We run and repair about a thousand injection presses of 350 to 500 t in our own moulding plants, and many are still emptied by hand.
We ask for a design for a three-axis servo take-out robot that stands on the press, lifts parts from the open mould and sets them down beside it.

1. Volume is 150 a year. Aim for a works cost below €9,000 each. Our own fitters must be able to replace wearing parts from ordinary trade stock.
2. Travel: 1,750 mm along the traverse, 860 mm crosswise and 1,200 mm vertically. The tool must also turn 90°, from upright to face down.
3. Payload is 12 kg including the tool, with its centre of mass up to 100 mm in front of the tool face. Our tools fit four M6 threads at 56 x 36 mm and two 5 mm dowels 56 mm apart, and need vacuum and gripper air.
4. Speed: at least 1.0 m/s horizontally and 1.4 m/s vertically at the tool. It must return to a taught point within ±0.2 mm.
5. The press adapter has six M16 threads: three at 170 mm pitch, in two rows 160 mm apart. The platen's edge lies 110 mm in front of the pattern's centre.
6. With the arm drawn back, the robot without its tool may reach at most 350 mm past that edge, so that setters can work over the mould.
7. Height is at most 2.0 m above the adapter, and overall length at most 3.0 m, moving parts included.
8. Net mass: aim for 320 kg.
9. Supply is single-phase 220 V, 1.9 kW at most, and air at 5 to 7 bar.
10. The press connects by Euromap 67. The mould may close only when the arm is clear. The robot works inside a fence, whose gate must stop it.
11. The arm must not drop if power fails, nor the tool tip over if air fails.
12. It runs day and night. Guides are lubricated while it runs; hand greasing is acceptable only at planned services.

The designer's answer:

**Long reach from a small foot**

The foot pattern is only 340 x 160 mm, yet the arm must work far out on two sides of it. The worst case is the carriage at the far end of the traverse, the crosswise axis fully forward and 12 kg on the tool. I estimate the moving links at 31 kg for the carriage, 40 for the crosswise beam with the vertical drive, 17 for the first arm stage and 10 for the second with the wrist. With the payload, the traverse moves 110 kg.

Crosswise, the simple layout is a fixed arm on the carriage with the vertical axis sliding along it. Its end would always stand about 975 mm past the platen's edge, and the brief allows 350. So the whole crosswise beam slides through the carriage and takes the vertical axis back with it. Drawn back, the furthest point is a corner of the tool bracket as it flips, 296 mm past the edge.

Vertically, a one-piece arm must still fill its upper guide block when it is down. The block's steel ends 890 mm above the foot, so the arm would stand at least 890 + 1,200 = 2,090 mm high when up, over the limit. I split the travel into two stages of 600 mm. A belt round the first stage has one run clamped to the nose plate and the other to the second stage, which therefore moves twice as far. This saves a second vertical motor.

The traverse beam is a 200 x 100 x 10 steel box. On a plain column it would overhang the carriage load by 1,452 mm and sag 1,079 x 1,452³ / (3 x 210,000 x 9.0e6) = 0.58 mm. A 20 mm gusset runs out to x = 1,510 and leaves 557 mm free, where the beam's own share is 0.03 mm. Twist matters more: with the arm forward, 39 kg at 1.2 m and 40 kg at about 0.65 m give 0.7 kN m. The closed box (J about 2.1e7 mm⁴) turns some 0.6 mrad over 1,452 mm, or 0.7 mm at the arm. The same section in aluminium would save about 65 kg but triple that, so I keep steel here and save mass on what moves.

**Guides and drives**

Two size 25 rails at 140 mm gauge carry the carriage. The 0.7 kN m puts about 2.5 kN on a block, and the weight 0.3 more, against a rating of 26.5 kN. The rails lie on welded flats, which are ground after the beam has been straightened and stress-relieved. The crosswise beam and both arm stages run on size 20 rails. The loads above are at rest; the life of all the guides, with acceleration added and running day and night, has to be worked out before release.

For the traverse I weigh a rack against a belt. A rack over two metres long costs more and needs oil along its whole length, so I take an open 30 mm belt, clamped at both ends, with the motor riding on the carriage. A 750 W motor with an 8:1 reducer and a 25-tooth pulley gives 1.25 m/s, 565 N rated and 1.69 kN peak: 15 m/s² on 110 kg. Crosswise, 400 W at 5:1 gives 1.2 m/s and 938 N peak on 79 kg, or 12 m/s².

The first arm stage hangs on a rack, because the brake then holds it through steel teeth instead of a belt. Its load is (17 + 2 x 22) x 9.81 = 598 N, since the second stage counts double. A 750 W brake motor at 10:1 on a 25-tooth, module 2 pinion gives 899 N rated and 1.57 m/s at the tool. The brake must hold 598 x 0.025 / 10 = 1.5 N m. Rack and pinion are stock parts of C45: at the drive's peak of 2,697 N a tooth bends with 2,697 / (19.5 x 2 x 0.34) = 203 N/mm², under a yield of about 300. That covers a single peak. Tooth fatigue and flank wear are still to be calculated, and a hardened stock pair chosen if C45 falls short.

The price decides the wrist. A servo would add a motor, a reducer, a drive and leads through three cable chains, and the three motors already use up 1.9 kW. An air cylinder of 63 mm bore on a 32 mm crank does the 90° between adjustable stops. At 5 bar it holds the upright tool with 38 N m. The payload asks for 12 x 9.81 x 0.132 = 15.5 N m at rest, so the controller caps upward acceleration at 12 m/s², and the vertical drive's quick stop is set to the same. Pilot check valves in the cylinder's ports trap the air if the supply fails.

**Stopping 110 kg**

At full speed the traverse carries ½ x 110 x 1.25² = 86 J, and a small urethane buffer takes about 6 J. The drives must therefore do the stopping. I expect them to need 70 mm on the traverse and 78 mm crosswise, still to be tested. Each end switch is held on by an 80 mm cam, from 84 or 85 mm before the buffer until 1 mm past the stroke. The controller checks there that the axis is slowing, and the full stroke stays usable. If the mains fail, only the shorted motors brake these two axes. Their run-out must be calculated, and larger buffers fitted if it ends in a hard blow.

Button, press guards and fence gate act through two-channel relays. The drives brake at once; after 0.5 s the relays remove their power and close the vertical brake. One switch reads the second stage itself and another reads a bar on the beam where the carriage is outside the press. Only these two release the mould.

**Leads and lubrication**

Three cable chains carry leads and air. The traverse chain's bend moves half as far as the carriage. Fixing it at mid-travel, x = 1,412, would shorten the overhang, but the cabinet reaches 1,480. I fix it at 1,560. The loop then reaches 2,646 on the far buffer, so its tray runs to 2,650, past the beam.

An electric pump oils ten guide blocks and the pinion. The second stage's two blocks have grease nipples, which saves taking oil down the moving arm.

**Making 150 a year**

At this volume casting patterns would be hard to repay. The pedestal is laser-cut and folded S235, welded, stress-relieved, then ground on foot and top. Covers and cabinet are folded DC01. Carriage and nose plates are 20 mm aluminium, faced on both sides because guide blocks need flat seats. The crosswise beam and the stages are 6063 extrusions, whose constant sections need only local routing. Small blocks are milled. Rails, rack, pinion, reducers, motors, belts, cylinder and switchgear are trade items.

The beam goes on the pedestal first, then the rails. The carriage is built on the bench with its belt already round the pulley. Crosswise beam, nose, arm stages and wrist follow, then cabinet and chains, with the covers put on along the way. In service, a jack screw retensions the traverse belt, the switchgear comes out on one plate, and the wrist comes off by four screws once its tubes, switch leads and front tube fittings are off.

**Against the brief**

- Volume and cost: not costed; the parts list must be priced against the €9,000 before release. The air wrist, the single vertical motor, the folded sheet and the trade parts serve the aim.
- Wearing parts from trade stock: met, but three of them take a lathe. Guides, belts, bearings and bushes are bought ready to fit. A rack, pinion, pivot pin and crosshead ring of special shape would miss the need. So the rack is stock module 2, 20 x 25 mm, sawn to 120 teeth and drilled. The pinion is a stock gear with its hub cut to 7.5 mm. The pin is 12 mm piston-rod bar, ground to f7 as its bushes want, with two clip grooves. The ring is a plain turning from stock bronze bar, 49.92 mm outside for the fork's 50 mm bore and 21.97 mm inside to press on the 22 mm clevis.
- Travel: met, 1,750, 860 and 1,200 mm, with a 90° flip.
- Payload: met at 5 bar with the acceleration cap, 12 x (9.81 + 12) x 0.132 = 34.5 N m against 38. Little is in hand, so the cap and the quick stop must come down if a full tool lifts off its stops in trials. The tool pattern, vacuum and gripper air are provided.
- Speed: met by the gearing, 1.25 and 1.2 m/s against 1.0, and 1.57 m/s against 1.4. Repeatability is to be tested.
- Adapter: met, six 18 mm holes at 170 mm pitch in rows 160 mm apart. Reach past the edge: met, 296 mm of 350.
- Height: met, 1,750 mm of 2,000 over the chain loop. Length: met, 2,683 mm of 3,000 over the whole stroke.
- Mass: missed. I estimate 343 kg without cables and tubes; the steel beam is the price of stiffness. Does the buyer accept this, or prefer the aluminium beam with about 2.1 mm of twist at the arm?
- Power: met by a cap in the controller; the draw is to be tested. The motors' ratings alone add up to 1,900 W and the controls come on top. At peak force and full speed the traverse alone takes 1,690 x 1.25 = 2.1 kW. The controller therefore eases the accelerations until the drives together draw at most 1,700 W, losses included, and never limits their braking. The 24 V supply takes 150 / 0.85 = 176 W, which makes 1,876 W in all. The speeds stand, as the loaded arm climbs at full speed with 598 x 0.785 = 469 W, but the cycle may lengthen. The air range suits the wrist.
- Euromap 67, mould release and fence gate: provided; the interlocks are to be tested on the press.
- Power or air failure: brake and check valves are provided; holding is to be tested.
- Lubrication: met, with two blocks greased by hand at services.

The weakest point is the doubling belt. If it breaks with the arm up, the second stage falls 606 mm onto its lug, which I trust for only about 160 mm with full payload. The belt has roughly ten times its working load in hand by estimate, and must be inspected at every service. Setters work near it, so two narrower belts must share its pulleys, each clamped separately and able to hold the loaded stage alone. Each has at most half that reserve; widths and clamps have to be worked out, and each belt tested alone under full load. The traverse and crosswise reducers are specified for at least 1.7 kN of radial belt load, 39.5 mm from the flange. On the traverse that only equals the peak pull, with no tension left in the slack run; the belt's preload must be settled, and this figure raised to suit, before ordering. The chain tray's end is open and relies on the fence.

The model that follows still lacks the paired belts, and must not be released without them. The buyer's answer on mass is needed before the beam is ordered.

design.py (build123d, millimetres) builds the pieces and their assembly, and ends with product, the parts list, where each made piece names the folder of its shop programs. Its other words: bodies: what moves as one, the first standing still; joins: how the copies of a body hold; joints: a tree, each at 0 in the pose drawn; stops: copies that meet at the end of a range; loops: pins that close a linkage; couples: gears, screws, belts and cables; cables: drawn only; order: each copy with the way it comes from, and how far; show: about six seconds of the product at work; stands: false if it is held, hung or bolted down; mounted: what a wall, door or bench holds; slings: cloth or cord fast to two bodies; edge: stands at a table's edge; yearly: how many are made in a year; spec: the ratings, loads, sizes and flows of such a product; drives: what moves each axis; tools: tool points with their payload; tolerances: datums, sizes and fits that matter, by piece. Part 1 of 5:

FILE: design.py
"""Three-axis servo take-out robot with a telescopic arm and an air wrist.

x runs along the traverse beam from its short end, y points to the rear, z up from the foot. The axes carry the
names of their decals: Z traverse (x), X crosswise (-y), Y vertical (-z), C wrist. A pair of numbers is a span.
Pieces that occur once are drawn from the robot's datums; pieces that repeat are drawn round their own origin.
"""
import math
from collections import defaultdict
from contextlib import contextmanager
from itertools import product as grid

from build123d import *


X, Y, Z = Vector(1, 0, 0), Vector(0, 1, 0), Vector(0, 0, 1)

# ---------------------------------------------------------------- strokes
Z_RANGE, X_RANGE, STAGE_RANGE, FLIP_RANGE = (-293, 1457), (-60, 800), (0, 600), (0, 90)
OVERRUN = 6  # so far past the end of a stroke, the buffer is met
CAM_L, CAM_PAST = 80, 1  # a flag or dog holds its end switch on for a braking distance from full speed, and leaves its axis so far past the stroke
PAYLOAD_KG = 12

# ---------------------------------------------------------------- standard parts
# metric coarse threads: pitch, clearance hole, socket head across, counterbore across
THREAD = {3: (0.5, 3.4, 5.5, 6.5), 4: (0.7, 4.5, 7, 8), 5: (0.8, 5.5, 8.5, 9.5), 6: (1, 6.6, 10, 11), 8: (1.25, 9, 13, 15), 10: (1.5, 11, 16, 18)}
SUNK = {4: 4.4, 5: 5.5, 6: 6.5, 8: 8.5}  # depth of a counterbore
KEY_AF = {3: 2.5, 4: 3, 5: 4, 6: 5, 8: 6, 10: 8}
BUTTON = {3: (5.7, 1.65, 2), 4: (7.6, 2.2, 2.5), 5: (9.5, 2.75, 3), 6: (10.5, 3.3, 4)}  # ISO 7380: across, high, key
# profile rails to ISO 12090: rail width, height, waist, screw, counterbore depth; block top, gap, width, length, steel length, holes along, across, depth
RAIL = {20: (20, 17.5, 14.6, 5, 8.5), 25: (23, 22, 16.6, 6, 9)}
BLOCK = {20: (30, 4.6, 44, 77.5, 50.5, 36, 32, 6), 25: (40, 5.5, 48, 84, 58, 35, 35, 8)}
RAIL_PITCH, OIL_PORT_Z = 60, {20: 24, 25: 31}
PAD, SEAT_PLAY, GRIND = 2, 0.2, 0.5  # a rail's seat is routed so deep into an extrusion, and so much wider than the rail; what is ground off a welded face
BUFFER_D, BUFFER_H, BUFFER_STUD = 20, 15, 10
LEAD_IN, DOWEL_SLIP, DOWEL_HOLE, BEARING_SEAT = 0.4, 8.02, 7.98, 27.98  # the last two are press fits
PEG_D, PEG_L, PEG_OUT, PEG_SLIP, PEG_HOLE = 4, 16, 6, 4.02, 3.98  # small dowels
BEARING_BORE, BEARING_D, BEARING_W, BEARING_RING = 12, 28, 8, 17  # 6001-2RS
SPACER_BORE, SPACER_L, SHOULDER_L, SHOULDER_THREAD = 12.2, 14.5, 30, 16  # ISO 7379 12 x 30, M10; spacer and bearings are longer than its shoulder, so its head clamps them
SPACER_FOOT = (22, 11)  # of an idler's spacer: across, high
SENSOR_D, SENSOR_HOLE, SENSOR_L, SHORT_SENSOR_L, SENSOR_GAP = 12, 12.5, 72, 45, 2  # M12 x 1
SHEET, COVER = 2, 1.5  # sheet that is tapped, and sheet that only covers
LID_PLAY, CAP_PLAY = 0.4, 1.5  # a side, where a painted cover slips over a folded box and over the rolled beam
STANDOFF = {3: (4.2, 10), 4: (7.1, 12)}  # clinch standoffs: across, long
CLINCH, CLINCH_SHANK = {3: (4.2, 6.3, 1.5), 4: (5.4, 7.9, 2), 6: (8.7, 11, 4)}, 0.9  # clinch nuts: hole, body across, high
STUD_L, LUG_T, LUG_L, LOCK_T = 12, 0.8, 20, 0.6  # flush clinch studs, and the ring lugs and lock washers of the earth leads

# ---------------------------------------------------------------- servo drives
REDUCER_SIDE, REDUCER_BLOCK, REDUCER_NECK, REDUCER_L = 80, 51, 88, 101
PILOT_D, PILOT_L, REDUCER_PCD = 50, 3, 70
NECK_PLUG_D, NECK_PLUG_L, NECK_PLUG_Z = 12, 6, 76  # closes the way to the clamp hub's screw
SHAFT_D, SHAFT_L, SHAFT_COLLAR, COLLAR_D, GEAR_PLANE = 20, 50, 23, 25, 60
KEY_W, KEY_L, KEY_AT, KEYWAY_TO = 6, 20, -37, 12.8  # DIN 6885
HUB_END = -50.5  # where the end washer bears on pulley or pinion
DRIVE_PLATE = 20
# servo motors by frame: pilot, bolt circle, screw, shaft, shaft length, neck of the reducer
MOTOR = {60: (50, 70, 5, 14, 30, 60), 80: (70, 90, 6, 19, 35, 76)}
MOTOR_FLANGE, MOTOR_TURN = 8, {"Z": 90, "X": 180, "Y": 0}
MOTOR_L = {"Z": 135, "X": 114, "Y": 172}
FRAME = {"Z": 80, "X": 60, "Y": 80}
RATIO = {"Z": 8, "X": 5, "Y": 10}
TORQUE = {"Z": 2.39, "X": 1.27, "Y": 2.39}
RPM, OVERLOAD, EFFICIENCY = 3000, 3, 0.94
# open belts, HTD 8M on Z and HTD 5M on X: the land and the back lie so far from the pitch line; a tooth's base, tip and height
BELT_PITCH, BELT_W = {"Z": 8, "X": 5}, {"Z": 30, "X": 25}
BELT_LAND, BELT_BACK, BELT_TOOTH = {"Z": 0.7, "X": 0.6}, {"Z": 1.6, "X": 1.1}, {"Z": (5, 3, 3.3), "X": (3, 1.8, 2.1)}
BELT_DROP = 39.5  # from the reducer's flange to the belt's middle
TEETH = {"Z": 25, "X": 24}
BELT_OFFSET = {"Z": 41, "X": 38}  # from the pulley's axis to the pitch line
IDLER_D, IDLER_SPAN, IDLER_LIP = {"Z": 75, "X": 50}, (3.5, 35.5), 24  # as large as these belts want for a bend over their backs
LOOP_SLACK, IDLER_BITE = 0.6, 0.15  # the belt's tension presses its back so far onto the idlers
GROOVE, BELT_BED, CLAMP_BED = {"Z": (5.4, 3.5), "X": (3.4, 2.3)}, {axis: wide + 0.5 for axis, wide in BELT_W.items()}, -18  # of the clamps: wide, deep

# ---------------------------------------------------------------- pedestal
PEDESTAL_X = 440
FOOT_L, FOOT_W, FOOT_T, FOOT_HOLES = 425, 200, 20 - GRIND, (170, 80)
COLUMN_L, COLUMN_W, COLUMN_T, COLUMN_R = 350, 120, 8, 10
TOP_X, TOP_W, TOP_Z = (140, 1510), 170, (348.5, 363)
GUSSET_T = 20
GUSSET_EDGE = [(655, FOOT_T), (655, 135, 70), (1510, 262, 50)]
GUSSET_WINDOW = (1306, 1396), (276, 331)
HEEL_EDGE = [(190, TOP_Z[0]), (190, 338), (258, 120)]
DATA_PLATE_X, DATA_PLATE_Z, DATA_PLATE_T = (745, 883), (213, 303), 1
BEAM_BOLTS = [(195 + 254 * k, y) for k in range(6) for y in (-72, 72)]
BEAM_DOWELS, CLOCKING_HOLE = [(230, 40), (1420, -40)], 8.5  # the first locates the beam; the second, in a wider hole, only clocks it

# ---------------------------------------------------------------- traverse beam
LENGTH = 2310
BEAM_X, BEAM_W, BEAM_H, BEAM_WALL, BEAM_R = (5, 2305), 200, 100, 10, 15  # hollow section to EN 10210
BEAM_Z = (TOP_Z[1], TOP_Z[1] + BEAM_H - GRIND)
BEAM_REAR, BEAM_TOP = BEAM_W / 2, BEAM_Z[1]
SEAT_BAR, DATUM_BAR = (25, 10), (10, 12)  # flats that are welded on the tube: wide, high
Z_SEAT, SEAT_EDGE = BEAM_TOP + SEAT_BAR[1] - GRIND, GRIND - RAIL[25][0] / 2
CAP_Z, CAP_DEPTH, CAP_SCREWS = (BEAM_Z[0], Z_SEAT + CAP_PLAY), 20, (13, 60)
Z_RAIL_X, Z_RAIL_Y = (90, 2250), 70
Z_BELT_Y, Z_BELT_Z = -35, 492.5
ANCHOR_X = (97, 2257)
ANCHOR_W, ANCHOR_H, ANCHOR_DEEP, ANCHOR_FOOT = 50, 66, 40, (82, 12)
ANCHOR_SLOTS, ANCHOR_SCREWS, ANCHOR_BUFFER, JAW_T = (13, 55), (15, 55), (28, 58), 12
ANCHOR_Y, ANCHOR_DOWELS, HEAVY_WASHER = Z_BELT_Y + BELT_BACK["Z"], [(-16, 73), (16, 73)], (8.4, 21, 4)
JACK_BLOCK, JACK_GAP, JACK_AT, JACK_SCREWS = (30, 50, 40), 11, (ANCHOR_Y + 8, Z_BELT_Z), 30
FLAG_W, FLAG_Z, FLAG_REACH, FLAG_SCREWS = CAM_L, (425, 486), 22, [(-30, 435), (30, 435)]
ZONE_X, ZONE_Y, ZONE_T, ZONE_SCREWS = (1490, 2190), (16, 46), 6, (330, 22)  # marks where the arm is clear of the press

# ---------------------------------------------------------------- carriage
CARRIAGE_X, CARRIAGE_Z = (450, 770), (512, 532)
CARRIAGE_TOP = CARRIAGE_Z[1]
CARRIAGE_EDGE = [(450, -100, 4), (580, -100, 6), (580, -165, 6), (720, -165, 6), (720, -100, 6), (770, -100, 4), (770, -50, 4), (755, -50, 6), (755, 12, 6), (770, 12, 4),
                 (770, 205, 6), (560, 205, 10), (545, 238, 10), (450, 238, 6), (450, 45, 6), (435, 45, 6), (435, -45, 6), (450, -45, 6)]
CARRIAGE_WINDOWS = [((464, 506), (155, 205)), ((545, 575), (92, 118)), ((630, 700), (-66, -10))]
Z_BLOCKS = list(grid((492, 728), (-Z_RAIL_Y, Z_RAIL_Y)))
Z_DRIVE = Vector(541, Z_BELT_Y + BELT_OFFSET["Z"], CARRIAGE_TOP)
CROSS_X, X_RAIL_GAUGE, X_BLOCK_Y = 650, 80, 125
RISER, RISER_RIB = (130, 70, 25), 4
Z_SENSORS, ZONE_SENSOR, X_SENSOR = [(480, 112), (755, 112)], (690, 36), (CROSS_X, 48)
GUTTER_X, GUTTER_Y, GUTTER_Z, GUTTER_LIP, GUTTER_TIES = (590, 760), (130, 207), (476, 530), 490, 60
X_BELT_X, X_BELT_Z = 724, 631.5
X_DRIVE = Vector(X_BELT_X + BELT_OFFSET["X"], -23, X_BELT_Z + BELT_DROP)
STAND_X, STAND_Y, STAND_WALL, STAND_RELIEF = (724, 802), (-88, 42), 12, 10
HOUSING_X, HOUSING_Y, HOUSING_Z, HOUSING_CHAMFER = (748, STAND_X[1] + STAND_WALL + COVER), (-102, 56), (552, X_DRIVE.Z + COVER), 10
HOUSING_TAB, HOUSING_TAB_SCREW = ((756, 792), -70), (774, -80)
OIL_BAR, OIL_BARS_AT = (16, 44, 14), [(761, 69), (552, 69), (702, -195)]  # two on the carriage, and one on the crosswise beam
MAST_X, MAST_Y, MAST_SIDE, MAST_WALL, MAST_LEAN = 485, 180, (50, 60), 3, 17
MAST_FOOT_X, MAST_FOOT_Y, MAST_FOOT_T, MAST_SCREWS = (452, 540), (126, 236), 8, [(526, 140), (526, 220), (466, 136)]
BOX_X, BOX_Y, BOX_Z, BOX_CHAMFER, BOX_LID_Y, BOX_LIP = (455, 670), (115, 315), (812, 969), 28, 255, 15
BOX_LID_X = (BOX_X[0] - LID_PLAY - COVER, BOX_X[1] + LID_PLAY + COVER)
HORN_Y, HORN_DROP = 378, 42
IO_BOARD, IO_BOARD_AT = (140, 80), Vector(580, BOX_Y[1] - 8, 882)
IO_SOCKETS, RELAY_SOCKETS = [(u, -28) for u in (-48, -26, -11, 4, 19, 45)], [(-38, 38), (38, 38), (28, -38), (63, -38)]
BOARD_T, BOARD_MARGIN = 1.6, 5

# ---------------------------------------------------------------- crosswise beam
X_SEAT = 587
CROSS_W, CROSS_Y, CROSS_Z = 130, (-265, 1003), (X_SEAT - PAD, 722)
CROSS_SIDE = CROSS_X + CROSS_W / 2
CROSS_WALL, CROSS_WEB, CROSS_BOSS, CROSS_STEP = 8, 6, 20, 665
CROSS_PORTS = list(grid((CROSS_X - 54.5, CROSS_X + 54.5), (X_SEAT + 10.5, CROSS_Z[1] - 10.5)))
CROSS_PEGS = [(CROSS_X + side * (CROSS_W - CROSS_WALL) / 2, 645) for side in (-1, 1)]
TAIL_SLOPE, TAIL_Z = 40, 622
TAIL_Y = CROSS_Y[1] - (CROSS_Z[1] - TAIL_Z) / math.tan(math.radians(TAIL_SLOPE))
X_RAIL_Y = (-250, 990)
X_CLAMP_Y, X_CLAMP, X_CLAMP_SCREWS, X_CLAMP_LID = (-207, 897), (70, 55), (22, 19.5), 5
X_CLAMP_TEETH, X_BELT_TAIL = 10, 15.5  # the belt ends so far past a clamp's middle
X_CLAMP_T = X_BELT_X + BELT_BACK["X"] - CROSS_SIDE
X_TENSION_Y, TENSION_BLOCK = 950, (12, 10, 44)
X_STOP_Y, X_STOP, X_STOP_FOOT = (-251, 991), (28, 20, 50), (70, 14)
DOG = (20, CAM_L, 8)
TROUGH_X, TROUGH_Y, TROUGH_H = (594, 672), (-110, 915), 23

# ---------------------------------------------------------------- nose and vertical drive
NOSE_X, NOSE_Y, NOSE_Z = (485, 735), (CROSS_Y[0] - DRIVE_PLATE, CROSS_Y[0]), (563, 896)
NOSE_FRONT, NOSE_MID = NOSE_Y[0], CROSS_Y[0] - DRIVE_PLATE / 2
MODULE, PINION_TEETH, BACKLASH = 2, 25, 0.1
RACK_X, RACK_T, RACK_GAPS, RACK_SCREWS = (571, 596), 20, 120, 7  # stock rack, 20 x 25
Y_DRIVE = Vector(RACK_X[0] + MODULE - MODULE * PINION_TEETH / 2, CROSS_Y[0], 835)
RACK_Z0 = Y_DRIVE.Z - 9.5 * math.pi * MODULE
RACK_L = RACK_GAPS * math.pi * MODULE
REAR_RAIL_X, FRONT_RAIL_X = 635, 622
NOSE_BLOCK_Z, ARM_BLOCK_Z = (598, 865), (1198, 1370)
NOSE_PEGS = [(REAR_RAIL_X + (BLOCK[20][2] + PEG_D) / 2, z) for z in NOSE_BLOCK_Z]  # the blocks bear on them against the pinion's thrust
Y_SENSOR, DRIP = (672, 770), (564, 886)  # the second is the way of the tube that oils the pinion
NOSE_LUG, NOSE_LUG_SCREWS = (20, 20, 64), (32, 53)
UP_SENSOR, UP_BAR_X, UP_BAR_FRONT, UP_FLAG_X, UP_FLAG_W = (-405, 585), (538, 548), -420, (570, 610), 30
GUARD_FRONT, GUARD_RIGHT, GUARD_NOTCH, GUARD_POSTS, POST_D = -383, 528, (508, 606), [(520, 617), (520, 885)], 12
POST_L, POST_THREAD = NOSE_FRONT - GUARD_FRONT - COVER, 12
CLAMP_COVER_Y, CLAMP_COVER_Z, CLAMP_COVER_SCREWS = (-325, -267), (563, 752), (578, 664, 745)
VALVE_BOX_X, VALVE_BOX_Y, VALVE_BOX_Z = (NOSE_X[1], 815), (NOSE_FRONT, -207), (761, 894)
SWITCH_FACE, SWITCH_PANEL_Y = VALVE_BOX_X[1] + 2 * COVER, (VALVE_BOX_Y[0] - LID_PLAY - COVER, VALVE_BOX_Y[1] + LID_PLAY + COVER)
VACUUM_SWITCHES, INDICATOR, EJECTOR_AT = [(-266, 862), (-228, 862)], (-246, 802), (-246, 832)
VALVES, VALVES_AT, STRIP, STRIP_AT = (50, 76, 40), (-237, 822), (50, 18, 15), (-237, 772)
DUCT_X, DUCT_Y, DUCT_Z, DUCT_PEAK = (746, 814), (-270, -232), (930, 1039), 1092

# ---------------------------------------------------------------- telescopic arm
STAGE_X, STAGE_Y, STAGE_Z = (578, 685), (-365, NOSE_FRONT - BLOCK[20][0]), (535, 1535)
STAGE_CELLS = [[(594, -357, 2), (646, -357, 2), (646, -323, 2), (582, -323, 2), (582, -347, 2), (594, -347, 2)], [(658, -361, 1), (681, -361, 1), (681, -319, 1), (658, -319, 1)]]
STAGE_PORTS = [(586, -356), (652, -354), (652, -326)]
STAGE_PADS = (607, 637), (STAGE_X[0], 650)  # under the front rail, and under the rack and the rear rail
Y_RAIL_Z = (STAGE_Z[0], STAGE_Z[1] - 10)
STAGE_CAP_T = 12
STAGE_COVER_X, STAGE_COVER_Y, STAGE_COVER_SCREWS = (684, 740), (-391, -330), ((693, 724), (-372, -341))
STAGE_BUFFERS = [(587, -379), (672, -297.5)]  # beside the rails
AXLE_Y, AXLE_Z, AXLE_NUT, AXLE_NUT_AT, AXLE_FLANGE = -350, (577.5, 1492.5), (20, 40, 40), (671, -340), (38, 6)
# HTD 5M doubling belt on two pulleys of 30 teeth
TWIN_PITCH, TWIN_TEETH, TWIN_OD, TWIN_BODY, TWIN_TOOTH, TWIN_SLACK, TWIN_X = 5, 30, 46.6, 1.7, (3, 1.8, 2.1), 0.4, 709.5
TWIN_W, TWIN_BED, TWIN_GROOVE = 25, 25.5, (3.4, 4)
TWIN_REAR = AXLE_Y + TWIN_OD / 2 + TWIN_BODY
TWIN_FRONT = AXLE_Y - TWIN_OD / 2 - TWIN_BODY - 2 * TWIN_SLACK
GRIP, GRIP_SCREWS, GRIP_Z, DRIVER_PLATE = (45, 50, 8), (17.5, 16), (672, 1342), (70, 10)
POST_LEG, POST_SCREWS = (20, 586), [(723, 596), (723, GRIP_Z[0])]  # of the belt post: thick, lower end
ARM_X, ARM_Y, ARM_Z = (598, 688), (-420, STAGE_Y[0] - BLOCK[20][0]), (442, 1428)
ARM_LUG_T, ARM_LUG_Y, ARM_LUG_L, ARM_LUG_FLANGE = 20, (-415, -370), 60, 8
ARM_RIB_X, ARM_RIB_Y = (647, 680), -369
ARM_CELLS = [((613, 631), (-416, -399)), ((650, 672), (-416, -373))]
ARM_PORTS = list(grid((604, 682), (-414, -401)))
ARM_WINDOW_Y, ARM_WINDOW_Z = (-415, -400), [(466, 512), (1192, 1238)]
ARM_SPARE_HOLES = [(607, 477), (636, 477), (607, 575), (607, 689), (653, 1285), (678, 1285)]
BRACKET_X, BRACKET_FRONT, BRACKET_REAR = (ARM_X[0] - SHEET, DUCT_X[1]), -458, -396
BRACKET_Z, BRACKET_NECK, BRACKET_KNEE, BRACKET_CHIN, BRACKET_CHAMFER = (1186, 1236, 1266, 1441), (746, 1322), 692, 740, 16
BRACKET_BLOCK_Y, BRACKET_BLOCK_Z = (-452, ARM_Y[0]), (1244, BRACKET_Z[2] - SHEET)

# ---------------------------------------------------------------- wrist
WRIST_X, WRIST_Y = 643, -399
ADAPTER_X, ADAPTER_Y, ADAPTER_Z = (582, 702), (-437, -361), (420, 432)
ARM_FOOT_Z, ADAPTER_SCREWS = (ADAPTER_Z[1], ARM_Z[0]), [(592, -427), (592, -371), (694, -427), (694, -400)]
CYLINDER_E, CYLINDER_L, CYLINDER_TG, ROD_D, ROD_OUT, PORT_D, PORT_AT = 75.5, 99, 56.5, 16, 8, 9.73, 8.2  # ISO 21287
PISTON_D, PISTON_STROKE = 63, 50
FORK_TOP = ADAPTER_Z[0] - CYLINDER_L
FORK_W, FORK_GAP, FORK_WINDOW, FORK_BOSS, FORK_FILLET, FORK_HEEL = 75, 42.15, 293, 15, 3, -388  # the gap takes the hub and its bushes' flanges with 0.1 of play once anodised
FORK_BORE, FORK_BORE_DEPTH, GUIDE_D, GUIDE_T = 50, 65, 49.92, 6  # the crosshead
PIVOT, PIVOT_D = Vector(WRIST_X, -424, 237), 12
CRANK_R, PIN_D, HUB_W, HUB_R, EYE_R, LINK_T, LINK_SLOT = 32, 8, 40, 13, 9, 10, 11
HUB_TOLERANCE = 0.04  # of its width, each way
LINK_SLOT_Y = PIVOT.Y + 10
CRANK = PIVOT + (Y - Z) * (CRANK_R * math.sqrt(0.5))
ROD_STROKE = CRANK_R * math.sqrt(2)  # less than the piston's, which therefore presses the flip onto its stop bolts
ROD_END = FORK_TOP - ROD_OUT - (PISTON_STROKE + ROD_STROKE) / 2
CLEVIS_D, CLEVIS_L, CLEVIS_PIN, CLEVIS_STUD, CLEVIS_NECK = 22, 24, 16, 14, (7.8, 2.5)
KNUCKLE = Vector(WRIST_X, WRIST_Y, ROD_END - CLEVIS_PIN)
LINK_L = (KNUCKLE - CRANK).length
FLIP_W, FLIP_FACE, FLIP_T, FLIP_Z, FLIP_LIP, FLIP_DIP = 70, -456, 10, (186, 266), -388, (36, 7)
STOP_GAUGE, STOP_ARMS, STOP_BOLT_L, STOP_HEAD = 57, (22, 28), 16, 4  # M6 stop bolts: apart, and from the pivot when upright and when flipped
TOOL_Z, TOOL_PATTERN = 226, (56, 36)  # tool plate: 4 x M6, and two dowels between them
TOOL_HOLES = list(grid(*[(centre - size / 2, centre + size / 2) for centre, size in zip((WRIST_X, TOOL_Z), TOOL_PATTERN)]))
TOOL_DOWELS, TOOL_DOWEL_D = [(x, TOOL_Z) for x, _ in TOOL_HOLES[::2]], 5.02
TUBE_BLOCK_X, TUBE_BLOCK_Y, TUBE_BLOCK_L, TUBE_ROWS = (682, 702), (-390, -365), 116, [398 - 20 * k for k in range(5)]

# ---------------------------------------------------------------- cable chains: height, width, bend radius, link pitch
Z_CHAIN, X_CHAIN, Y_CHAIN = (50, 80, 125, 33), (35, 68, 105, 25), (30, 62, 80, 25)
CHAIN_WALL, CHAIN_END, CHAIN_SCREWS = 1.5, 30, 36
TRAY_Y, TRAY_Z, TRAY_MARGIN = (120, 210), (247, 274), 5
# where the bend begins, outside; the fixed and the moving run. A run shortens by half the stroke, and keeps its end bracket and more at the buffer
Z_CHAIN_AT, Z_CHAIN_RUNS = Vector(1765, 165, TRAY_Z[0] + SHEET), (205, 935)  # fixed as near the middle of the travel as the cabinet and its leads allow
X_CHAIN_AT, X_CHAIN_RUNS = Vector(633, 742, CROSS_Z[1] + SHEET), (832, 472)
Y_CHAIN_AT, Y_CHAIN_RUNS = Vector(781, -237, 1655), (670, 250)
Z_LOOP_END = Z_CHAIN_AT.X + (Z_RANGE[1] + OVERRUN) / 2 + Z_CHAIN[2] + Z_CHAIN[0] / 2  # the outside of the bend, with the carriage on its far buffer
TRAY_X = (Z_CHAIN_AT.X - Z_CHAIN_RUNS[0] - TRAY_MARGIN, 10 * math.ceil(Z_LOOP_END / 10))  # runs on past the beam, under the whole loop at full stroke
HANGER_X, HANGER_W, HANGER_T, HANGER_TOP = (1707, 2188), 22, 6, 420
HANGER_SCREWS, TRAY_SCREWS = (380, 408), (143, 187)

# ---------------------------------------------------------------- cabinet
FRAME_W, FRAME_T, FRAME_X, FRAME_TOP = 25, 10, (711, 1467), 450
FRAME_SCREWS, WALL_SCREWS, FLOOR_SCREW = (388, 432), (98, 305), 353
CABINET_X, CABINET_Y, CABINET_Z, CABINET_R, CABINET_CHAMFER = (698, 1480), (BEAM_REAR + FRAME_T, 398), (43, 335), 16, 28
CABINET_WALL = CABINET_Y[0] + SHEET
HOOD_X, HOOD_Y, HOOD_Z = (1006, 1439), 74, (56, 73, 80, 312, 331)
VENT, VENT_PITCH, VENT_COUNT = (37, 4), (63, 8.5), (7, 25)
PANEL_X, PANEL_Z, PANEL_Y = (742, 1445), (70, 316), CABINET_Y[0] + STANDOFF[4][1]
PANEL_FACE = PANEL_Y + SHEET
PANEL_POSTS = list(grid((752, 1122, 1433), (90, 300)))
FAN_AT, FAN_SIDE, FAN_T, FAN_HOLES, FAN_BORE = (252, 214), 120, 25, 105, 116
LOUVRE = (135, 150, 18)
CABLE_PORT, CABLE_PORT_D = (152, 290), 60
LATCH_Z = (102, 235)
COVER_LIP, COVER_STUDS_X, COVER_STUD_UP = 20, (850, 1330), 11  # the cover hangs on two studs in the roof's slope
SERVO_DRIVE, SERVO_AT = (50, 160, 150), {"Z": (1275, 190), "X": (1335, 190), "Y": (1395, 190)}
SUPPLY, SUPPLY_AT = (97, 159, 30), (1180, 230)
CONTROLLER, CONTROLLER_AT = (110, 120, 45), (1058, 245)
RELAY_BOARD, RELAY_BOARD_AT = (160, 100), Vector(860, PANEL_FACE + 8, 245)
FILTER, FILTER_AT = (84, 50, 38), (1170, 108)
DIN_RAIL_X, DIN_RAIL_Z = (762, 1112), 118
BREAKER, BREAKER_X, CONTACTOR, CONTACTOR_X, TERMINALS, TERMINALS_X = (36, 84, 68), 1057, (45, 76, 82), 1015, (120, 48, 40), 931
CONTROL_BREAKER, CONTROL_BREAKER_X, SAFETY_RELAY, STOP_RELAY_X, GUARD_RELAY_X = (18, 84, 68), 1085, (45, 90, 114), 847, 801
RESISTOR, RESISTOR_AT = (40, 145, 20), [(1120, 190), (1345, 190)]
RESISTOR_PORTS, RESISTOR_PORT_D = [(1239, 178), (1239, 202)], 16
MAINS_AT, PENDANT_AT, GATE_AT, STOP_AT, PRESS_SOCKET_AT = (1305, 207), (1440, 300), (790, 300), (330, 280), (270, 130)
GLANDS_AT = [MAINS_AT, PENDANT_AT, GATE_AT]
PRESS_FLANGE, PRESS_SCREWS, PRESS_WINDOW = (102, 56), (92, 42), (74, 48)  # Euromap 67: housing of size 32 A
REGULATOR_AT = (155, 112)
FLOOR_EARTH, COVER_EARTH, BEAM_EARTH = (732, 330), (770, 85), (1530, 410)

# ---------------------------------------------------------------- lubricator
SHELF_X, SHELF_Y, SHELF_Z, SHELF_LIP, SHELF_FLANGE, SHELF_T = (-33, 128), (-90, 90), 58, 97, 88, 5
SHELF_BACK_Y, SHELF_BACK_TOP = (-28, -25), 330
TANK, TANK_AT, TANK_LID, OIL_OUTLET, OIL_PORT_D, GAUGE_X = (124, 60, 145), Vector(55, -58, SHELF_Z + SHELF_T), 14, 246, 18, 32
OIL_PORT = (TANK_AT.Y, OIL_OUTLET)


# ================================================================ modelling aids
def about(centre, size):
    return centre - size / 2, centre + size / 2


def mid(span):
    return (span[0] + span[1]) / 2


def size_of(span):
    return span[1] - span[0]


def corners(us, vs, r=0):
    return [(us[0], vs[0], r), (us[1], vs[0], r), (us[1], vs[1], r), (us[0], vs[1], r)]


def square(a, b=None):
    """The four corners of a hole pattern about its middle."""
    return list(grid((-a / 2, a / 2), (-(b or a) / 2, (b or a) / 2)))


def spot(axis, at, u, v):
    """The point at (u, v) across an axis: across X they are y and z, across Y x and z, across Z x and y."""
    return Vector(at, u, v) if axis.X else Vector(u, at, v) if axis.Y else Vector(u, v, at)


def facing(at, z, x=None):
    """The place whose z axis points along z."""
    return Plane(Vector(at), x_dir=x or (Y if abs(z.X) > 0.9 else X), z_dir=z).location


def rounded_wire(points, radii):
    edges, ends = [], []
    for before, p, after, r in zip(points[-1:] + points, points, points[1:] + points[:1], radii):
        a, b = (before - p).normalized(), (after - p).normalized()
        half = math.radians(a.get_angle(b)) / 2
        ends.append((p + a * (r / math.tan(half)), p + b * (r / math.tan(half))))
        if r:
            edges.append(Edge.make_three_point_arc(ends[-1][0], p + (a + b).normalized() * (r / math.sin(half) - r), ends[-1][1]))
    edges += [Edge.make_line(a[1], b[0]) for a, b in zip(ends, ends[1:] + ends[:1]) if (a[1] - b[0]).length > 1e-5]
    return Wire.combine(edges)[0]


def outline(axis, at, points):
    """A sketch across an axis, through points (u, v) or (u, v, corner radius)."""
    return Face(rounded_wire([spot(axis, at, *p[:2]) for p in points], [p[2] if len(p) > 2 else 0 for p in points]))


def prism(axis, span, *sketches, mode=Mode.ADD):
    extrude([outline(axis, span[0], points) for points in sketches], amount=size_of(span), dir=axis, mode=mode)


def cut(axis, span, *sketches):
    prism(axis, span, *sketches, mode=Mode.SUBTRACT)


def block(xs, ys, zs, mode=Mode.ADD):
    with Locations((mid(xs), mid(ys), mid(zs))):
        Box(size_of(xs), size_of(ys), size_of(zs), mode=mode)


def rounds(axis, span, d, spots=((0, 0),), mode=Mode.ADD):
    with Locations(*[facing(spot(axis, mid(span), u, v), axis) for u, v in spots]):
        Cylinder(d / 2, size_of(span), mode=mode)


def bores(axis, span, d, spots=((0, 0),)):
    rounds(axis, span, d, spots, Mode.SUBTRACT)


def slot(u, v, long, wide, upright=False):
    return corners(about(u, wide if upright else long), about(v, long if upright else wide), wide / 2)


def hexagon(af):
    return [(af / math.sqrt(3) * math.cos(k * math.pi / 3), af / math.sqrt(3) * math.sin(k * math.pi / 3)) for k in range(6)]


def turned(points, mode=Mode.ADD):
    """A section of (radius, z) points, revolved about z."""
    revolve(outline(Y, 0, points), Axis.Z, mode=mode)


def hole_tool(at, way, steps):
    section = outline(Y, 0, [(0, steps[0][1]), *steps] + ([(0, steps[-1][1])] if steps[-1][0] else []))
    return Solid.revolve(section, 360, Axis.Z).moved(facing(at, way))


def thread_steps(d, depth):
    """A tapped hole: the thread, the tap drill three pitches deeper, and the drill's point."""
    pitch = THREAD[d][0]
    core, floor = (d - pitch) / 2, depth + 3 * pitch
    return [(d / 2, 0), (d / 2, depth), (core, depth), (core, floor), (0, floor + core * 0.6)]


def tapped_holes(d, depth, way, points):
    add([hole_tool(p, way, thread_steps(d, depth)) for p in points], mode=Mode.SUBTRACT)


SCREW_HOLES = defaultdict(list)  # filled by screws(), below: what each screw asks of the pieces that it passes


def screw_holes(piece):
    """Clearance holes, counterbores and threads for the screws that are listed for this piece."""
    add([hole_tool(*hole) for hole in SCREW_HOLES[piece]], mode=Mode.SUBTRACT)


def folded(t, inward, *panels, r=None):
    """Sheet of thickness t, folded with inside radius r along the edges that its panels share.
    A panel is the corners of one face, drawn to sharp folds; the metal of the first lies toward inward."""
    r = r or t
    panels = [[Vector(p) for p in panel] for panel in panels]
    turns = [sum(((b - p[0]).cross(c - p[0]) for b, c in zip(p[1:], p[2:])), Vector()).normalized() for p in panels]
    sides = [[(a, (b - a).normalized(), b) for a, b in zip(p, p[1:] + p[:1])] for p in panels]
    normals, setback, folds = [inward.normalized()], [[0] * len(p) for p in panels], []
    for j in range(1, len(panels)):
        i, m, n = next((i, m, n) for i in range(j) for m, (a, e, b) in enumerate(sides[i]) for n, (c, _, d) in enumerate(sides[j])
                       if all((q - a).cross(e).length < 1e-3 for q in (c, d)) and 0 < ((c + d) / 2 - a).dot(e) < (b - a).length)
        u, v = turns[i].cross(sides[i][m][1]), turns[j].cross(sides[j][n][1])
        hollow_i, hollow_j = (v - u * v.dot(u)).normalized(), (u - v * u.dot(v)).normalized()
        outer = normals[i].dot(hollow_i) > 0
        radius = r + t if outer else r
        normals.append(hollow_j if outer else -hollow_j)
        setback[i][m] = setback[j][n] = radius / math.tan(math.radians(u.get_angle(v)) / 2)
        folds.append((i, m, j, n, hollow_i, hollow_j, radius))
    trimmed, solids = [], []
    for side, back, turn, normal in zip(sides, setback, turns, normals):
        lines = [(a + turn.cross(e) * s, e) for (a, e, _), s in zip(side, back)]
        points = [a + e * ((b - a).cross(f).dot(turn) / e.cross(f).dot(turn)) for (a, e), (b, f) in zip(lines[-1:] + lines, lines)]
        trimmed.append(points)
        free = [0 if back[k] or back[k - 1] else 2 for k in range(len(points))]
        solids.append(Solid.extrude(Face(rounded_wire(points, free)), normal * t))
    for i, m, j, n, hollow_i, hollow_j, radius in folds:
        start, e = trimmed[i][m], sides[i][m][1]
        reach = [sorted((trimmed[p][(k + step) % len(panels[p])] - start).dot(e) for step in (0, 1)) for p, k in ((i, m), (j, n))]
        first, last = max(reach[0][0], reach[1][0]), min(reach[0][1], reach[1][1])
        centre, middle = start + e * first + hollow_i * radius, (hollow_i + hollow_j).normalized()
        arcs = [Edge.make_three_point_arc(centre - hollow_i * q, centre - middle * q, centre - hollow_j * q) for q in (r, r + t)]
        ends = [Edge.make_line(centre - w * r, centre - w * (r + t)) for w in (hollow_i, hollow_j)]
        solids.append(Solid.extrude(Face(Wire.combine(arcs + ends)[0]), e * (last - first)))
    add(solids)


def panel(axis, at, points):
    return [spot(axis, at, *p[:2]) for p in points]


def strips(axis, span, path):
    """The panels of a sheet that has one section along an axis."""
    return [[spot(axis, span[0], *a), spot(axis, span[1], *a), spot(axis, span[1], *b), spot(axis, span[0], *b)] for a, b in zip(path, path[1:])]


def tooth_row(centres, root, height, base, tip):
    return [p for c in centres for p in ((c - base / 2, root), (c - tip / 2, root + height), (c + tip / 2, root + height), (c + base / 2, root))]


def rail_holes(span):
    count = int((size_of(span) - 30) // RAIL_PITCH) + 1
    return [mid(span) + RAIL_PITCH * (k - (count - 1) / 2) for k in range(count)]


def rail_seat(centre):
    """The span of a routed seat for a size 20 rail, which lies against its first wall."""
    return centre - RAIL[20][0] / 2, centre + RAIL[20][0] / 2 + SEAT_PLAY


def trip_spots(sensors, stroke, long):
    """The middles of the two flags or dogs of a stroke: the inner edge of each checks that the axis slows down, and the outer one is its limit."""
    return [at + end + side * (CAM_PAST - long / 2) for at, end, side in zip(sensors, stroke, (-1, 1))]


def board_holes(size):
    return square(size[0] - 2 * BOARD_MARGIN, size[1] - 2 * BOARD_MARGIN)


def pitch_radius(axis):
    return TEETH[axis] * BELT_PITCH[axis] / (2 * math.pi)


def idler_spots(axis):
    """The two idlers of a belt drive, from its pulley; the belt runs along x, on the -y side."""
    reach = BELT_BACK[axis] + IDLER_D[axis] / 2
    return [(side * (pitch_radius(axis) + LOOP_SLACK + reach), reach - IDLER_BITE - BELT_OFFSET[axis]) for side in (-1, 1)]


DRIVE_AT = {"Z": facing(Z_DRIVE, Z), "X": facing(X_DRIVE, Z, -Y), "Y": facing(Y_DRIVE, Y)}


def placed(place, x, y, z):
    return (place * Pos(x, y, z)).position


# ================================================================ pedestal and traverse beam
def make_foot():
    """Its underside is ground after welding."""
    with BuildPart() as foot:
        prism(Z, (0, FOOT_T), corners(about(PEDESTAL_X, FOOT_L), about(0, FOOT_W), 12))
        cut(Z, (0, FOOT_T), corners(about(PEDESTAL_X, COLUMN_L - 80), about(0, COLUMN_W - 50), 20))  # vent of the column
        bores(Z, (0, FOOT_T), 18, grid([PEDESTAL_X + k * FOOT_HOLES[0] for k in (-1, 0, 1)], about(0, 2 * FOOT_HOLES[1])))  # M16 into the press's adapter
    return foot.part


def make_column_half():
    x, y = COLUMN_L / 2, -COLUMN_W / 2
    with BuildPart() as half:
        folded(COLUMN_T, X, *strips(Z, (0, TOP_Z[0] - FOOT_T), [(-x, 0), (-x, y), (x, y), (x, 0)]), r=COLUMN_R)
    return half.part


def make_gusset():
    root = PEDESTAL_X + COLUMN_L / 2
    with BuildPart() as gusset:
        prism(Y, about(0, GUSSET_T), [(root, FOOT_T), *GUSSET_EDGE, (TOP_X[1], TOP_Z[0]), (root, TOP_Z[0])])
        cut(Y, about(0, GUSSET_T), corners(*GUSSET_WINDOW, 8))
        screw_holes("Gusset")
    return gusset.part


def make_heel_gusset():
    root = PEDESTAL_X - COLUMN_L / 2
    with BuildPart() as heel:
        prism(Y, about(0, GUSSET_T), [*HEEL_EDGE, (root, HEEL_EDGE[-1][1]), (root, TOP_Z[0])])
    return heel.part


def make_top_plate():
    """Its top is ground, and its holes are drilled, after welding."""
    with BuildPart() as plate:
        prism(Z, TOP_Z, corners(TOP_X, about(0, TOP_W), 8))
        cut(Z, TOP_Z, corners(about(PEDESTAL_X, COLUMN_L - 80), about(0, COLUMN_W - 50), 20))
        bores(Z, TOP_Z, DOWEL_HOLE, BEAM_DOWELS)
        screw_holes("Top plate")
    return plate.part


def make_data_plate():
    with BuildPart() as plate:
        prism(Y, (-GUSSET_T / 2 - DATA_PLATE_T, -GUSSET_T / 2), corners(DATA_PLATE_X, DATA_PLATE_Z, 3))
        screw_holes("Data plate")
    return plate.part


def make_traverse_beam():
    """The flats are stitch-welded on; the weldment is then straightened and stress-relieved, so that it cleans up within the grinding stock."""
    zs, floor, roof = (BEAM_TOP - BEAM_H, BEAM_TOP), (BEAM_Z[0], BEAM_Z[0] + BEAM_WALL), (BEAM_TOP - BEAM_WALL, BEAM_TOP)
    with BuildPart() as beam:
        prism(X, BEAM_X, corners(about(0, BEAM_W), zs, BEAM_R))
        cut(X, BEAM_X, corners(about(0, BEAM_W - 2 * BEAM_WALL), about(mid(zs), BEAM_H - 2 * BEAM_WALL), BEAM_R - BEAM_WALL))
        block(BEAM_X, about(0, BEAM_W), (zs[0], BEAM_Z[0]), Mode.SUBTRACT)
        for d, at in zip((DOWEL_SLIP, CLOCKING_HOLE), BEAM_DOWELS):
            bores(Z, floor, d, [at])
        bores(Z, roof, DOWEL_HOLE, [(ANCHOR_X[1] + u, ANCHOR_Y + v) for u, v in ANCHOR_DOWELS])
        screw_holes("Traverse beam")
    return beam.part


def make_rail_seat():
    """Flat under a traverse rail, whose axis lies on y = 0."""
    with BuildPart() as seat:
        block(BEAM_X, (SEAT_EDGE, SEAT_EDGE + SEAT_BAR[0]), (BEAM_TOP, Z_SEAT))
        bores(Z, (BEAM_TOP, Z_SEAT), THREAD[6][1], [(x, 0) for x in rail_holes(Z_RAIL_X)])
    return seat.part


DATUM_Y = (Z_RAIL_Y + SEAT_EDGE - DATUM_BAR[0], Z_RAIL_Y + SEAT_EDGE)


def make_datum_bar():
    """Ground shoulder that the rear rail is laid against; the front rail is set parallel by running the carriage along"""
    top = BEAM_TOP + DATUM_BAR[1]
    with BuildPart() as bar:
        block(Z_RAIL_X, DATUM_Y, (BEAM_TOP, top))
        block(Z_RAIL_X, (DATUM_Y[1] - GRIND, DATUM_Y[1]), (Z_SEAT, top), Mode.SUBTRACT)
    return bar.part


def make_zone_bar():
    with BuildPart() as bar:
        block(ZONE_X, ZONE_Y, (BEAM_TOP, BEAM_TOP + ZONE_T))
        screw_holes("Zone bar")
    return bar.part


def make_end_cap():
    """A pan that slips over the beam's end; its face lies on x = 0 and its rim points to +x."""
    y, z, gap = BEAM_W / 2 + CAP_PLAY + COVER, size_of(CAP_Z) / 2 + COVER, COVER + 0.3
    with BuildPart() as cap:
        folded(COVER, X, panel(X, 0, corners((-y, y), (-z, z))),
               *[panel(Y, side, corners((0, CAP_DEPTH), (gap - z, z - gap))) for side in (-y, y)],
               *[panel(Z, side, corners((0, CAP_DEPTH), (gap - y, y - gap))) for side in (-z, z)])
        bores(Z, (-z, COVER - z), THREAD[5][1], [(CAP_SCREWS[0], side * CAP_SCREWS[1]) for side in (-1, 1)])
    return cap.part


def make_belt_anchor():
    """End block of the traverse: the belt's back lies on its face y = 0, and the inner M6 takes the buffer.
    The right one stands on two dowels; a jack screw draws the left one along its slots and stays in it."""
    foot_deep, foot_h = ANCHOR_FOOT
    with BuildPart() as anchor:
        block(about(0, ANCHOR_W), (0, ANCHOR_DEEP), (0, ANCHOR_H))
        block(about(0, ANCHOR_W), (0, foot_deep), (0, foot_h))
        cut(Z, (0, foot_h), *[slot(side * ANCHOR_SLOTS[0], ANCHOR_SLOTS[1], 15, THREAD[8][1]) for side in (-1, 1)])
        bores(Z, (0, foot_h), DOWEL_SLIP, ANCHOR_DOWELS)
        tapped_holes(6, 12.5, Y, [(side * ANCHOR_SCREWS[0], 0, ANCHOR_SCREWS[1]) for side in (-1, 1)])
        tapped_holes(8, 19, X, [(-ANCHOR_W / 2, JACK_AT[0] - ANCHOR_Y, JACK_AT[1] - BEAM_TOP)])
        for way in (X, -X):
            tapped_holes(6, 12, way, [Vector(0, *ANCHOR_BUFFER) - way * (ANCHOR_W / 2)])
    return anchor.part


JACK_X = about(ANCHOR_X[0] - (ANCHOR_W + JACK_BLOCK[0]) / 2 - JACK_GAP, JACK_BLOCK[0])


def make_jack_block():
    with BuildPart() as jack:
        block(JACK_X, about(JACK_AT[0], JACK_BLOCK[1]), (BEAM_TOP, BEAM_TOP + JACK_BLOCK[2]))
        screw_holes("Jack block")
    return jack.part


def make_anchor_jaw():
    """Toothed jaw that holds the traverse belt against its anchor."""
    belt = about(Z_BELT_Z - BEAM_TOP, BELT_BED["Z"])
    land, (groove, deep) = BELT_LAND["Z"] + BELT_BACK["Z"], GROOVE["Z"]
    with BuildPart() as jaw:
        block(about(0, ANCHOR_W), (-JAW_T, 0), (0, ANCHOR_H))
        block(about(0, ANCHOR_W), (-land, 0), belt, Mode.SUBTRACT)
        cut(Y, (-land - deep, 0), *[slot(BELT_PITCH["Z"] * (k - 2.5), mid(belt), size_of(belt) + groove, groove, True) for k in range(6)])
        screws_at = [(side * ANCHOR_SCREWS[0], ANCHOR_SCREWS[1]) for side in (-1, 1)]
        bores(Y, (-JAW_T, 0), THREAD[6][1], screws_at)
        bores(Y, (-JAW_T, SUNK[6] - JAW_T), THREAD[6][3], screws_at)
    return jaw.part


def make_switch_flag():
    with BuildPart() as flag:
        folded(SHEET, Y, *strips(X, about(0, FLAG_W), [(0, FLAG_Z[0]), (0, FLAG_Z[1]), (FLAG_REACH, FLAG_Z[1])]))
        bores(Y, (0, SHEET), THREAD[5][1], FLAG_SCREWS)
    return flag.part


def make_tray_hanger():
    low = TRAY_Z[0] - HANGER_T
    with BuildPart() as hanger:
        folded(HANGER_T, Y, *strips(X, about(0, HANGER_W), [(BEAM_REAR, HANGER_TOP), (BEAM_REAR, low), (TRAY_Y[1], low)]), r=8)
        bores(Y, (BEAM_REAR, BEAM_REAR + HANGER_T), THREAD[6][1], [(0, z) for z in HANGER_SCREWS])
        bores(Z, (low, TRAY_Z[0]), THREAD[4][1], [(0, y) for y in TRAY_SCREWS])
    return hanger.part


def tapered_side(span, zs, taper):
    """The wall of a chain's tray, which runs out at both ends."""
    return [(span[0], zs[0]), (span[1], zs[0]), (span[1], zs[0] + 12), (span[1] - taper, zs[1]), (span[0] + taper / 3, zs[1]), (span[0], zs[0] + 12)]

def make_chain_tray():
    with BuildPart() as tray:
        folded(SHEET, Z, panel(Z, TRAY_Z[0], corners(TRAY_X, TRAY_Y)), *[panel(Y, y, tapered_side(TRAY_X, TRAY_Z, 84)) for y in TRAY_Y])
        screw_holes("Chain tray")
    return tray.part


def make_pump_shelf():
    path = [(SHELF_FLANGE, BEAM_Z[0]), (SHELF_X[1], BEAM_Z[0]), (SHELF_X[1], SHELF_Z), (SHELF_X[0], SHELF_Z), (SHELF_X[0], SHELF_LIP)]
    with BuildPart() as shelf:
        folded(SHELF_T, -Z, *strips(Y, SHELF_Y, path))
        bores(X, (SHELF_X[1] - SHELF_T, SHELF_X[1]), OIL_PORT_D, [OIL_PORT])  # way of the oil line and the pump's lead
        screw_holes("Pump shelf")
    return shelf.part


def make_pump_back_plate():
    left, right, low = SHELF_X[0] + SHELF_T, SHELF_X[1] - SHELF_T, SHELF_Z + SHELF_T
    with BuildPart() as back:
        prism(Y, SHELF_BACK_Y, [(left, low, 6), (right, low, 6), (right, SHELF_BACK_TOP), (left, SHELF_BACK_TOP, 8)])
        screw_holes("Pump back plate")
    return back.part


# ================================================================ cabinet
def make_cabinet_frame():
    low = CABINET_Z[0] - FRAME_T
    with BuildPart() as frame:
        folded(FRAME_T, Y, *strips(X, about(0, FRAME_W), [(BEAM_REAR, FRAME_TOP), (BEAM_REAR, low), (CABINET_Y[1] - 12, low)]), r=CABINET_R)
        bores(Y, (BEAM_REAR, CABINET_Y[0]), THREAD[8][1], [(0, z) for z in FRAME_SCREWS])
        bores(Y, (BEAM_REAR, CABINET_Y[0]), 6, [(0, z) for z in WALL_SCREWS])
        bores(Z, (low, CABINET_Z[0]), 6, [(0, FLOOR_SCREW)])
    return frame.part


def make_cabinet_shell():
    wall, floor = (CABINET_Y[0], CABINET_WALL), (CABINET_Z[0], CABINET_Z[0] + SHEET)
    path = [(CABINET_Y[0], CABINET_Z[1] - SHEET), (CABINET_Y[0], CABINET_Z[0]), (CABINET_Y[1], CABINET_Z[0])]
    with BuildPart() as shell:
        folded(SHEET, Y, *strips(X, CABINET_X, path), r=CABINET_R - SHEET)
        cut(Y, wall, *[slot(mid(HOOD_X) + 130 * i, z, 110, 10) for i in (-1, 0, 1) for z in (110, 130, 250, 270)])  # air outlet under the hood
        bores(Y, wall, RESISTOR_PORT_D, RESISTOR_PORTS)
        bores(Y, wall, STANDOFF[4][0], PANEL_POSTS)
        bores(Z, floor, 20.4, GLANDS_AT)
        screw_holes("Cabinet shell")
    return shell.part


def make_cabinet_roof():
    knee = CABINET_Y[1] - CABINET_CHAMFER
    with BuildPart() as roof:
        folded(SHEET, -Z, *strips(X, CABINET_X, [(CABINET_Y[0], CABINET_Z[1]), (knee, CABINET_Z[1]), (CABINET_Y[1], CABINET_Z[1] - CABINET_CHAMFER)]))
        screw_holes("Cabinet roof")
    return roof.part


CABINET_END = [(CABINET_Y[0], CABINET_Z[0], CABINET_R), (CABINET_Y[1], CABINET_Z[0]), (CABINET_Y[1], CABINET_Z[1] - CABINET_CHAMFER),
               (CABINET_Y[1] - CABINET_CHAMFER, CABINET_Z[1], 4), (CABINET_Y[0], CABINET_Z[1])]


def make_cabinet_left_end():
    wall = (CABINET_X[0] - SHEET, CABINET_X[0])
    with BuildPart() as end:
        prism(X, wall, CABINET_END)
        cut(X, wall, corners(*map(about, PRESS_SOCKET_AT, PRESS_WINDOW), 3))
        bores(X, wall, 22.3, [STOP_AT])
        screw_holes("Cabinet left end")
    return end.part


def make_cabinet_right_end():
    wall = (CABINET_X[1], CABINET_X[1] + SHEET)
    with BuildPart() as end:
        prism(X, wall, CABINET_END)
        bores(X, wall, FAN_BORE, [FAN_AT])
        bores(X, wall, CABLE_PORT_D, [CABLE_PORT])
        screw_holes("Cabinet right end")
    return end.part


def make_cabinet_cover():
    knee = CABINET_Z[1] - CABINET_CHAMFER + 0.6  # its fold clears the roof's edge
    path = [(CABINET_Y[1], CABINET_Z[0]), (CABINET_Y[1], knee), (CABINET_Y[1] - COVER_LIP, knee + COVER_LIP)]
    with BuildPart() as cover:
        folded(SHEET, Y, *strips(X, (CABINET_X[0] - SHEET, CABINET_X[1] + SHEET), path))
        screw_holes("Cabinet cover")
    return cover.part


def make_resistor_hood():
    low, knee, chin, top, high = HOOD_Z
    wall = CABINET_Y[0] - COVER
    face = strips(X, HOOD_X, [(HOOD_Y, chin), (HOOD_Y, top), (wall, top), (wall, high)]) + strips(X, HOOD_X, [(HOOD_Y, chin), (wall, knee), (wall, low)])
    cheeks = [panel(X, x, corners((HOOD_Y, wall), (chin + 2, top - 2))) for x in HOOD_X]
    first = (mid(HOOD_X) - VENT_PITCH[0] * (VENT_COUNT[0] - 1) / 2, chin + 10)
    with BuildPart() as hood:
        folded(COVER, Y, *face, *cheeks)
        cut(Y, (HOOD_Y, HOOD_Y + COVER), *[corners(about(first[0] + VENT_PITCH[0] * i, VENT[0]), about(first[1] + VENT_PITCH[1] * k, VENT[1])) for i, k in grid(*map(range, VENT_COUNT))])
        screw_holes("Resistor hood")
    return hood.part


def make_mounting_plate():
    with BuildPart() as plate:
        prism(Y, (PANEL_Y, PANEL_FACE), corners(PANEL_X, PANEL_Z, 4))
        bores(Y, (PANEL_Y, PANEL_FACE), STANDOFF[3][0], [(RELAY_BOARD_AT.X + u, RELAY_BOARD_AT.Z + v) for u, v in board_holes(RELAY_BOARD)])
        bores(Y, (PANEL_Y, PANEL_FACE), RESISTOR_PORT_D, RESISTOR_PORTS)
        screw_holes("Mounting plate")
    return plate.part


def bare_board(size):
    with BuildPart() as board:
        prism(Z, (0, BOARD_T), corners(about(0, size[0]), about(0, size[1])))
        bores(Z, (0, BOARD_T), 3.2, board_holes(size))
    return board.part


def make_relay_board():  # Euromap 12 and 67 interface
    return bare_board(RELAY_BOARD)


def make_io_board():  # remote inputs and valve outputs
    return bare_board(IO_BOARD)


# ================================================================ carriage
def drive_seat(axis):
    """The reducer's pilot and the idlers' threads in a drive plate."""
    place = DRIVE_AT[axis]
    seat = [(PILOT_D / 2 + LEAD_IN, 0), (PILOT_D / 2, LEAD_IN), (PILOT_D / 2, DRIVE_PLATE)]
    threads = [(placed(place, u, v, 0), [(5, 0), (5, DRIVE_PLATE)]) for u, v in idler_spots(axis)] if axis in TEETH else []
    add([hole_tool(at, -place.z_axis.direction, steps) for at, steps in [(place.position, seat), *threads]], mode=Mode.SUBTRACT)


X_BLOCKS = list(grid(about(CROSS_X, X_RAIL_GAUGE), (-X_BLOCK_Y, X_BLOCK_Y)))  # a dowel under each locates its riser
CARRIAGE_PEGS = [(x, y + (BLOCK[25][2] + PEG_D) / 2) for x, y in Z_BLOCKS if y > 0]  # the rear blocks bear on them


def make_carriage_plate():
    with BuildPart() as plate:
        prism(Z, CARRIAGE_Z, CARRIAGE_EDGE)
        cut(Z, CARRIAGE_Z, *[corners(xs, ys, 8) for xs, ys in CARRIAGE_WINDOWS])
        drive_seat("Z")
        bores(Z, CARRIAGE_Z, SENSOR_HOLE, [*Z_SENSORS, ZONE_SENSOR, X_SENSOR])
        bores(Z, CARRIAGE_Z, DOWEL_HOLE, X_BLOCKS)
        bores(Z, CARRIAGE_Z, PEG_HOLE, CARRIAGE_PEGS)
        bores(Z, CARRIAGE_Z, 8, MAST_SCREWS)  # tapped right through
        screw_holes("Carriage plate")
    return plate.part


RISER_HOLES = [(side * X_RAIL_GAUGE / 2 + u, v) for side in (-1, 1) for u, v in square(BLOCK[20][6], BLOCK[20][5])]


def make_riser():
    """The left guide block bears on its rib."""
    rib = (X_RAIL_GAUGE - BLOCK[20][2]) / 2
    with BuildPart() as riser:
        block(about(0, RISER[0]), about(0, RISER[1]), (0, RISER[2]))
        block((-rib, rib - 1), about(0, RISER[1]), (RISER[2], RISER[2] + RISER_RIB))
        bores(Z, (0, RISER[2]), THREAD[5][1], RISER_HOLES)
        bores(Z, (0, RISER[2]), DOWEL_SLIP, [(x, 0) for x in about(0, X_RAIL_GAUGE)])
    return riser.part


def make_cable_gutter():
    """Carries the leads under the carriage, which are tied to it through its slots"""
    (front, rear), (floor, top) = GUTTER_Y, GUTTER_Z
    with BuildPart() as gutter:
        folded(SHEET, -Y, *strips(X, GUTTER_X, [(rear, top), (rear, floor), (front, floor), (front, GUTTER_LIP)]))
        cut(Z, (floor, floor + SHEET), *[slot(mid(GUTTER_X) + GUTTER_TIES * k, y, 10, 4) for k in (-1, 0, 1) for y in about(Z_CHAIN_AT.Y, 42)])
        screw_holes("Cable gutter")
    return gutter.part


def belt_idler(axis):
    """Plain idler on the belt's back; z = 0 is the plate that its axle is screwed into."""
    (near, far), r, seat, lip = IDLER_SPAN, IDLER_D[axis] / 2, BEARING_SEAT / 2, IDLER_LIP / 2
    with BuildPart() as idler:
        turned([(lip, near), (r - 0.5, near), (r, near + 0.5), (r, far - 0.5), (r - 0.5, far), (seat + 0.5, far), (seat, far - 0.5), (seat, SPACER_L), (lip, SPACER_L)])
    return idler.part


def make_axle_spacer():
    """Its foot stands in the idler's hollow and takes the belt's moment into the plate; its neck bears on the inner ring alone"""
    (foot, high), bore, ring_r = SPACER_FOOT, SPACER_BORE / 2, BEARING_RING / 2
    with BuildPart() as spacer:
        turned([(bore, 0), (foot / 2, 0), (foot / 2, high), (ring_r, high + foot / 2 - ring_r), (ring_r, SPACER_L), (bore, SPACER_L)])
    return spacer.part


def make_stand_base():
    with BuildPart() as base:
        block(STAND_X, STAND_Y, (CARRIAGE_TOP, CARRIAGE_TOP + DRIVE_PLATE))
        screw_holes("Stand base")
    return base.part


def make_stand_wall():
    with BuildPart() as wall:
        block((STAND_X[1], STAND_X[1] + STAND_WALL), STAND_Y, (CARRIAGE_TOP, X_DRIVE.Z))
        screw_holes("Stand wall")
    return wall.part


def make_stand_head():
    """Its corners at the beam are cut back, so that a buffer is squashed flat before a belt clamp gets there"""
    (left, right), (front, rear), c = STAND_X, STAND_Y, STAND_RELIEF
    with BuildPart() as head:
        prism(Z, (X_DRIVE.Z - DRIVE_PLATE, X_DRIVE.Z), [(left + c, front), (right, front), (right, rear), (left + c, rear), (left, rear - c), (left, front + c)])
        drive_seat("X")
        screw_holes("Stand head")
    return head.part


def make_drive_housing():
    (left, right), (front, rear), c = HOUSING_X, HOUSING_Y, HOUSING_CHAMFER
    with BuildPart() as housing:
        folded(COVER, Y, *strips(Z, HOUSING_Z, [(left, front), (right - c, front), (right, front + c), (right, rear - c), (right - c, rear), (left, rear)]),
               panel(Z, HOUSING_Z[1], corners(HOUSING_TAB[0], (front, HOUSING_TAB[1]))))
        screw_holes("Drive housing")
    return housing.part


Z_CHAIN_TOP = Z_CHAIN_AT.Z + 2 * Z_CHAIN[2] + Z_CHAIN[0]
Z_CHAIN_END = Z_CHAIN_AT.X - Z_CHAIN_RUNS[1]
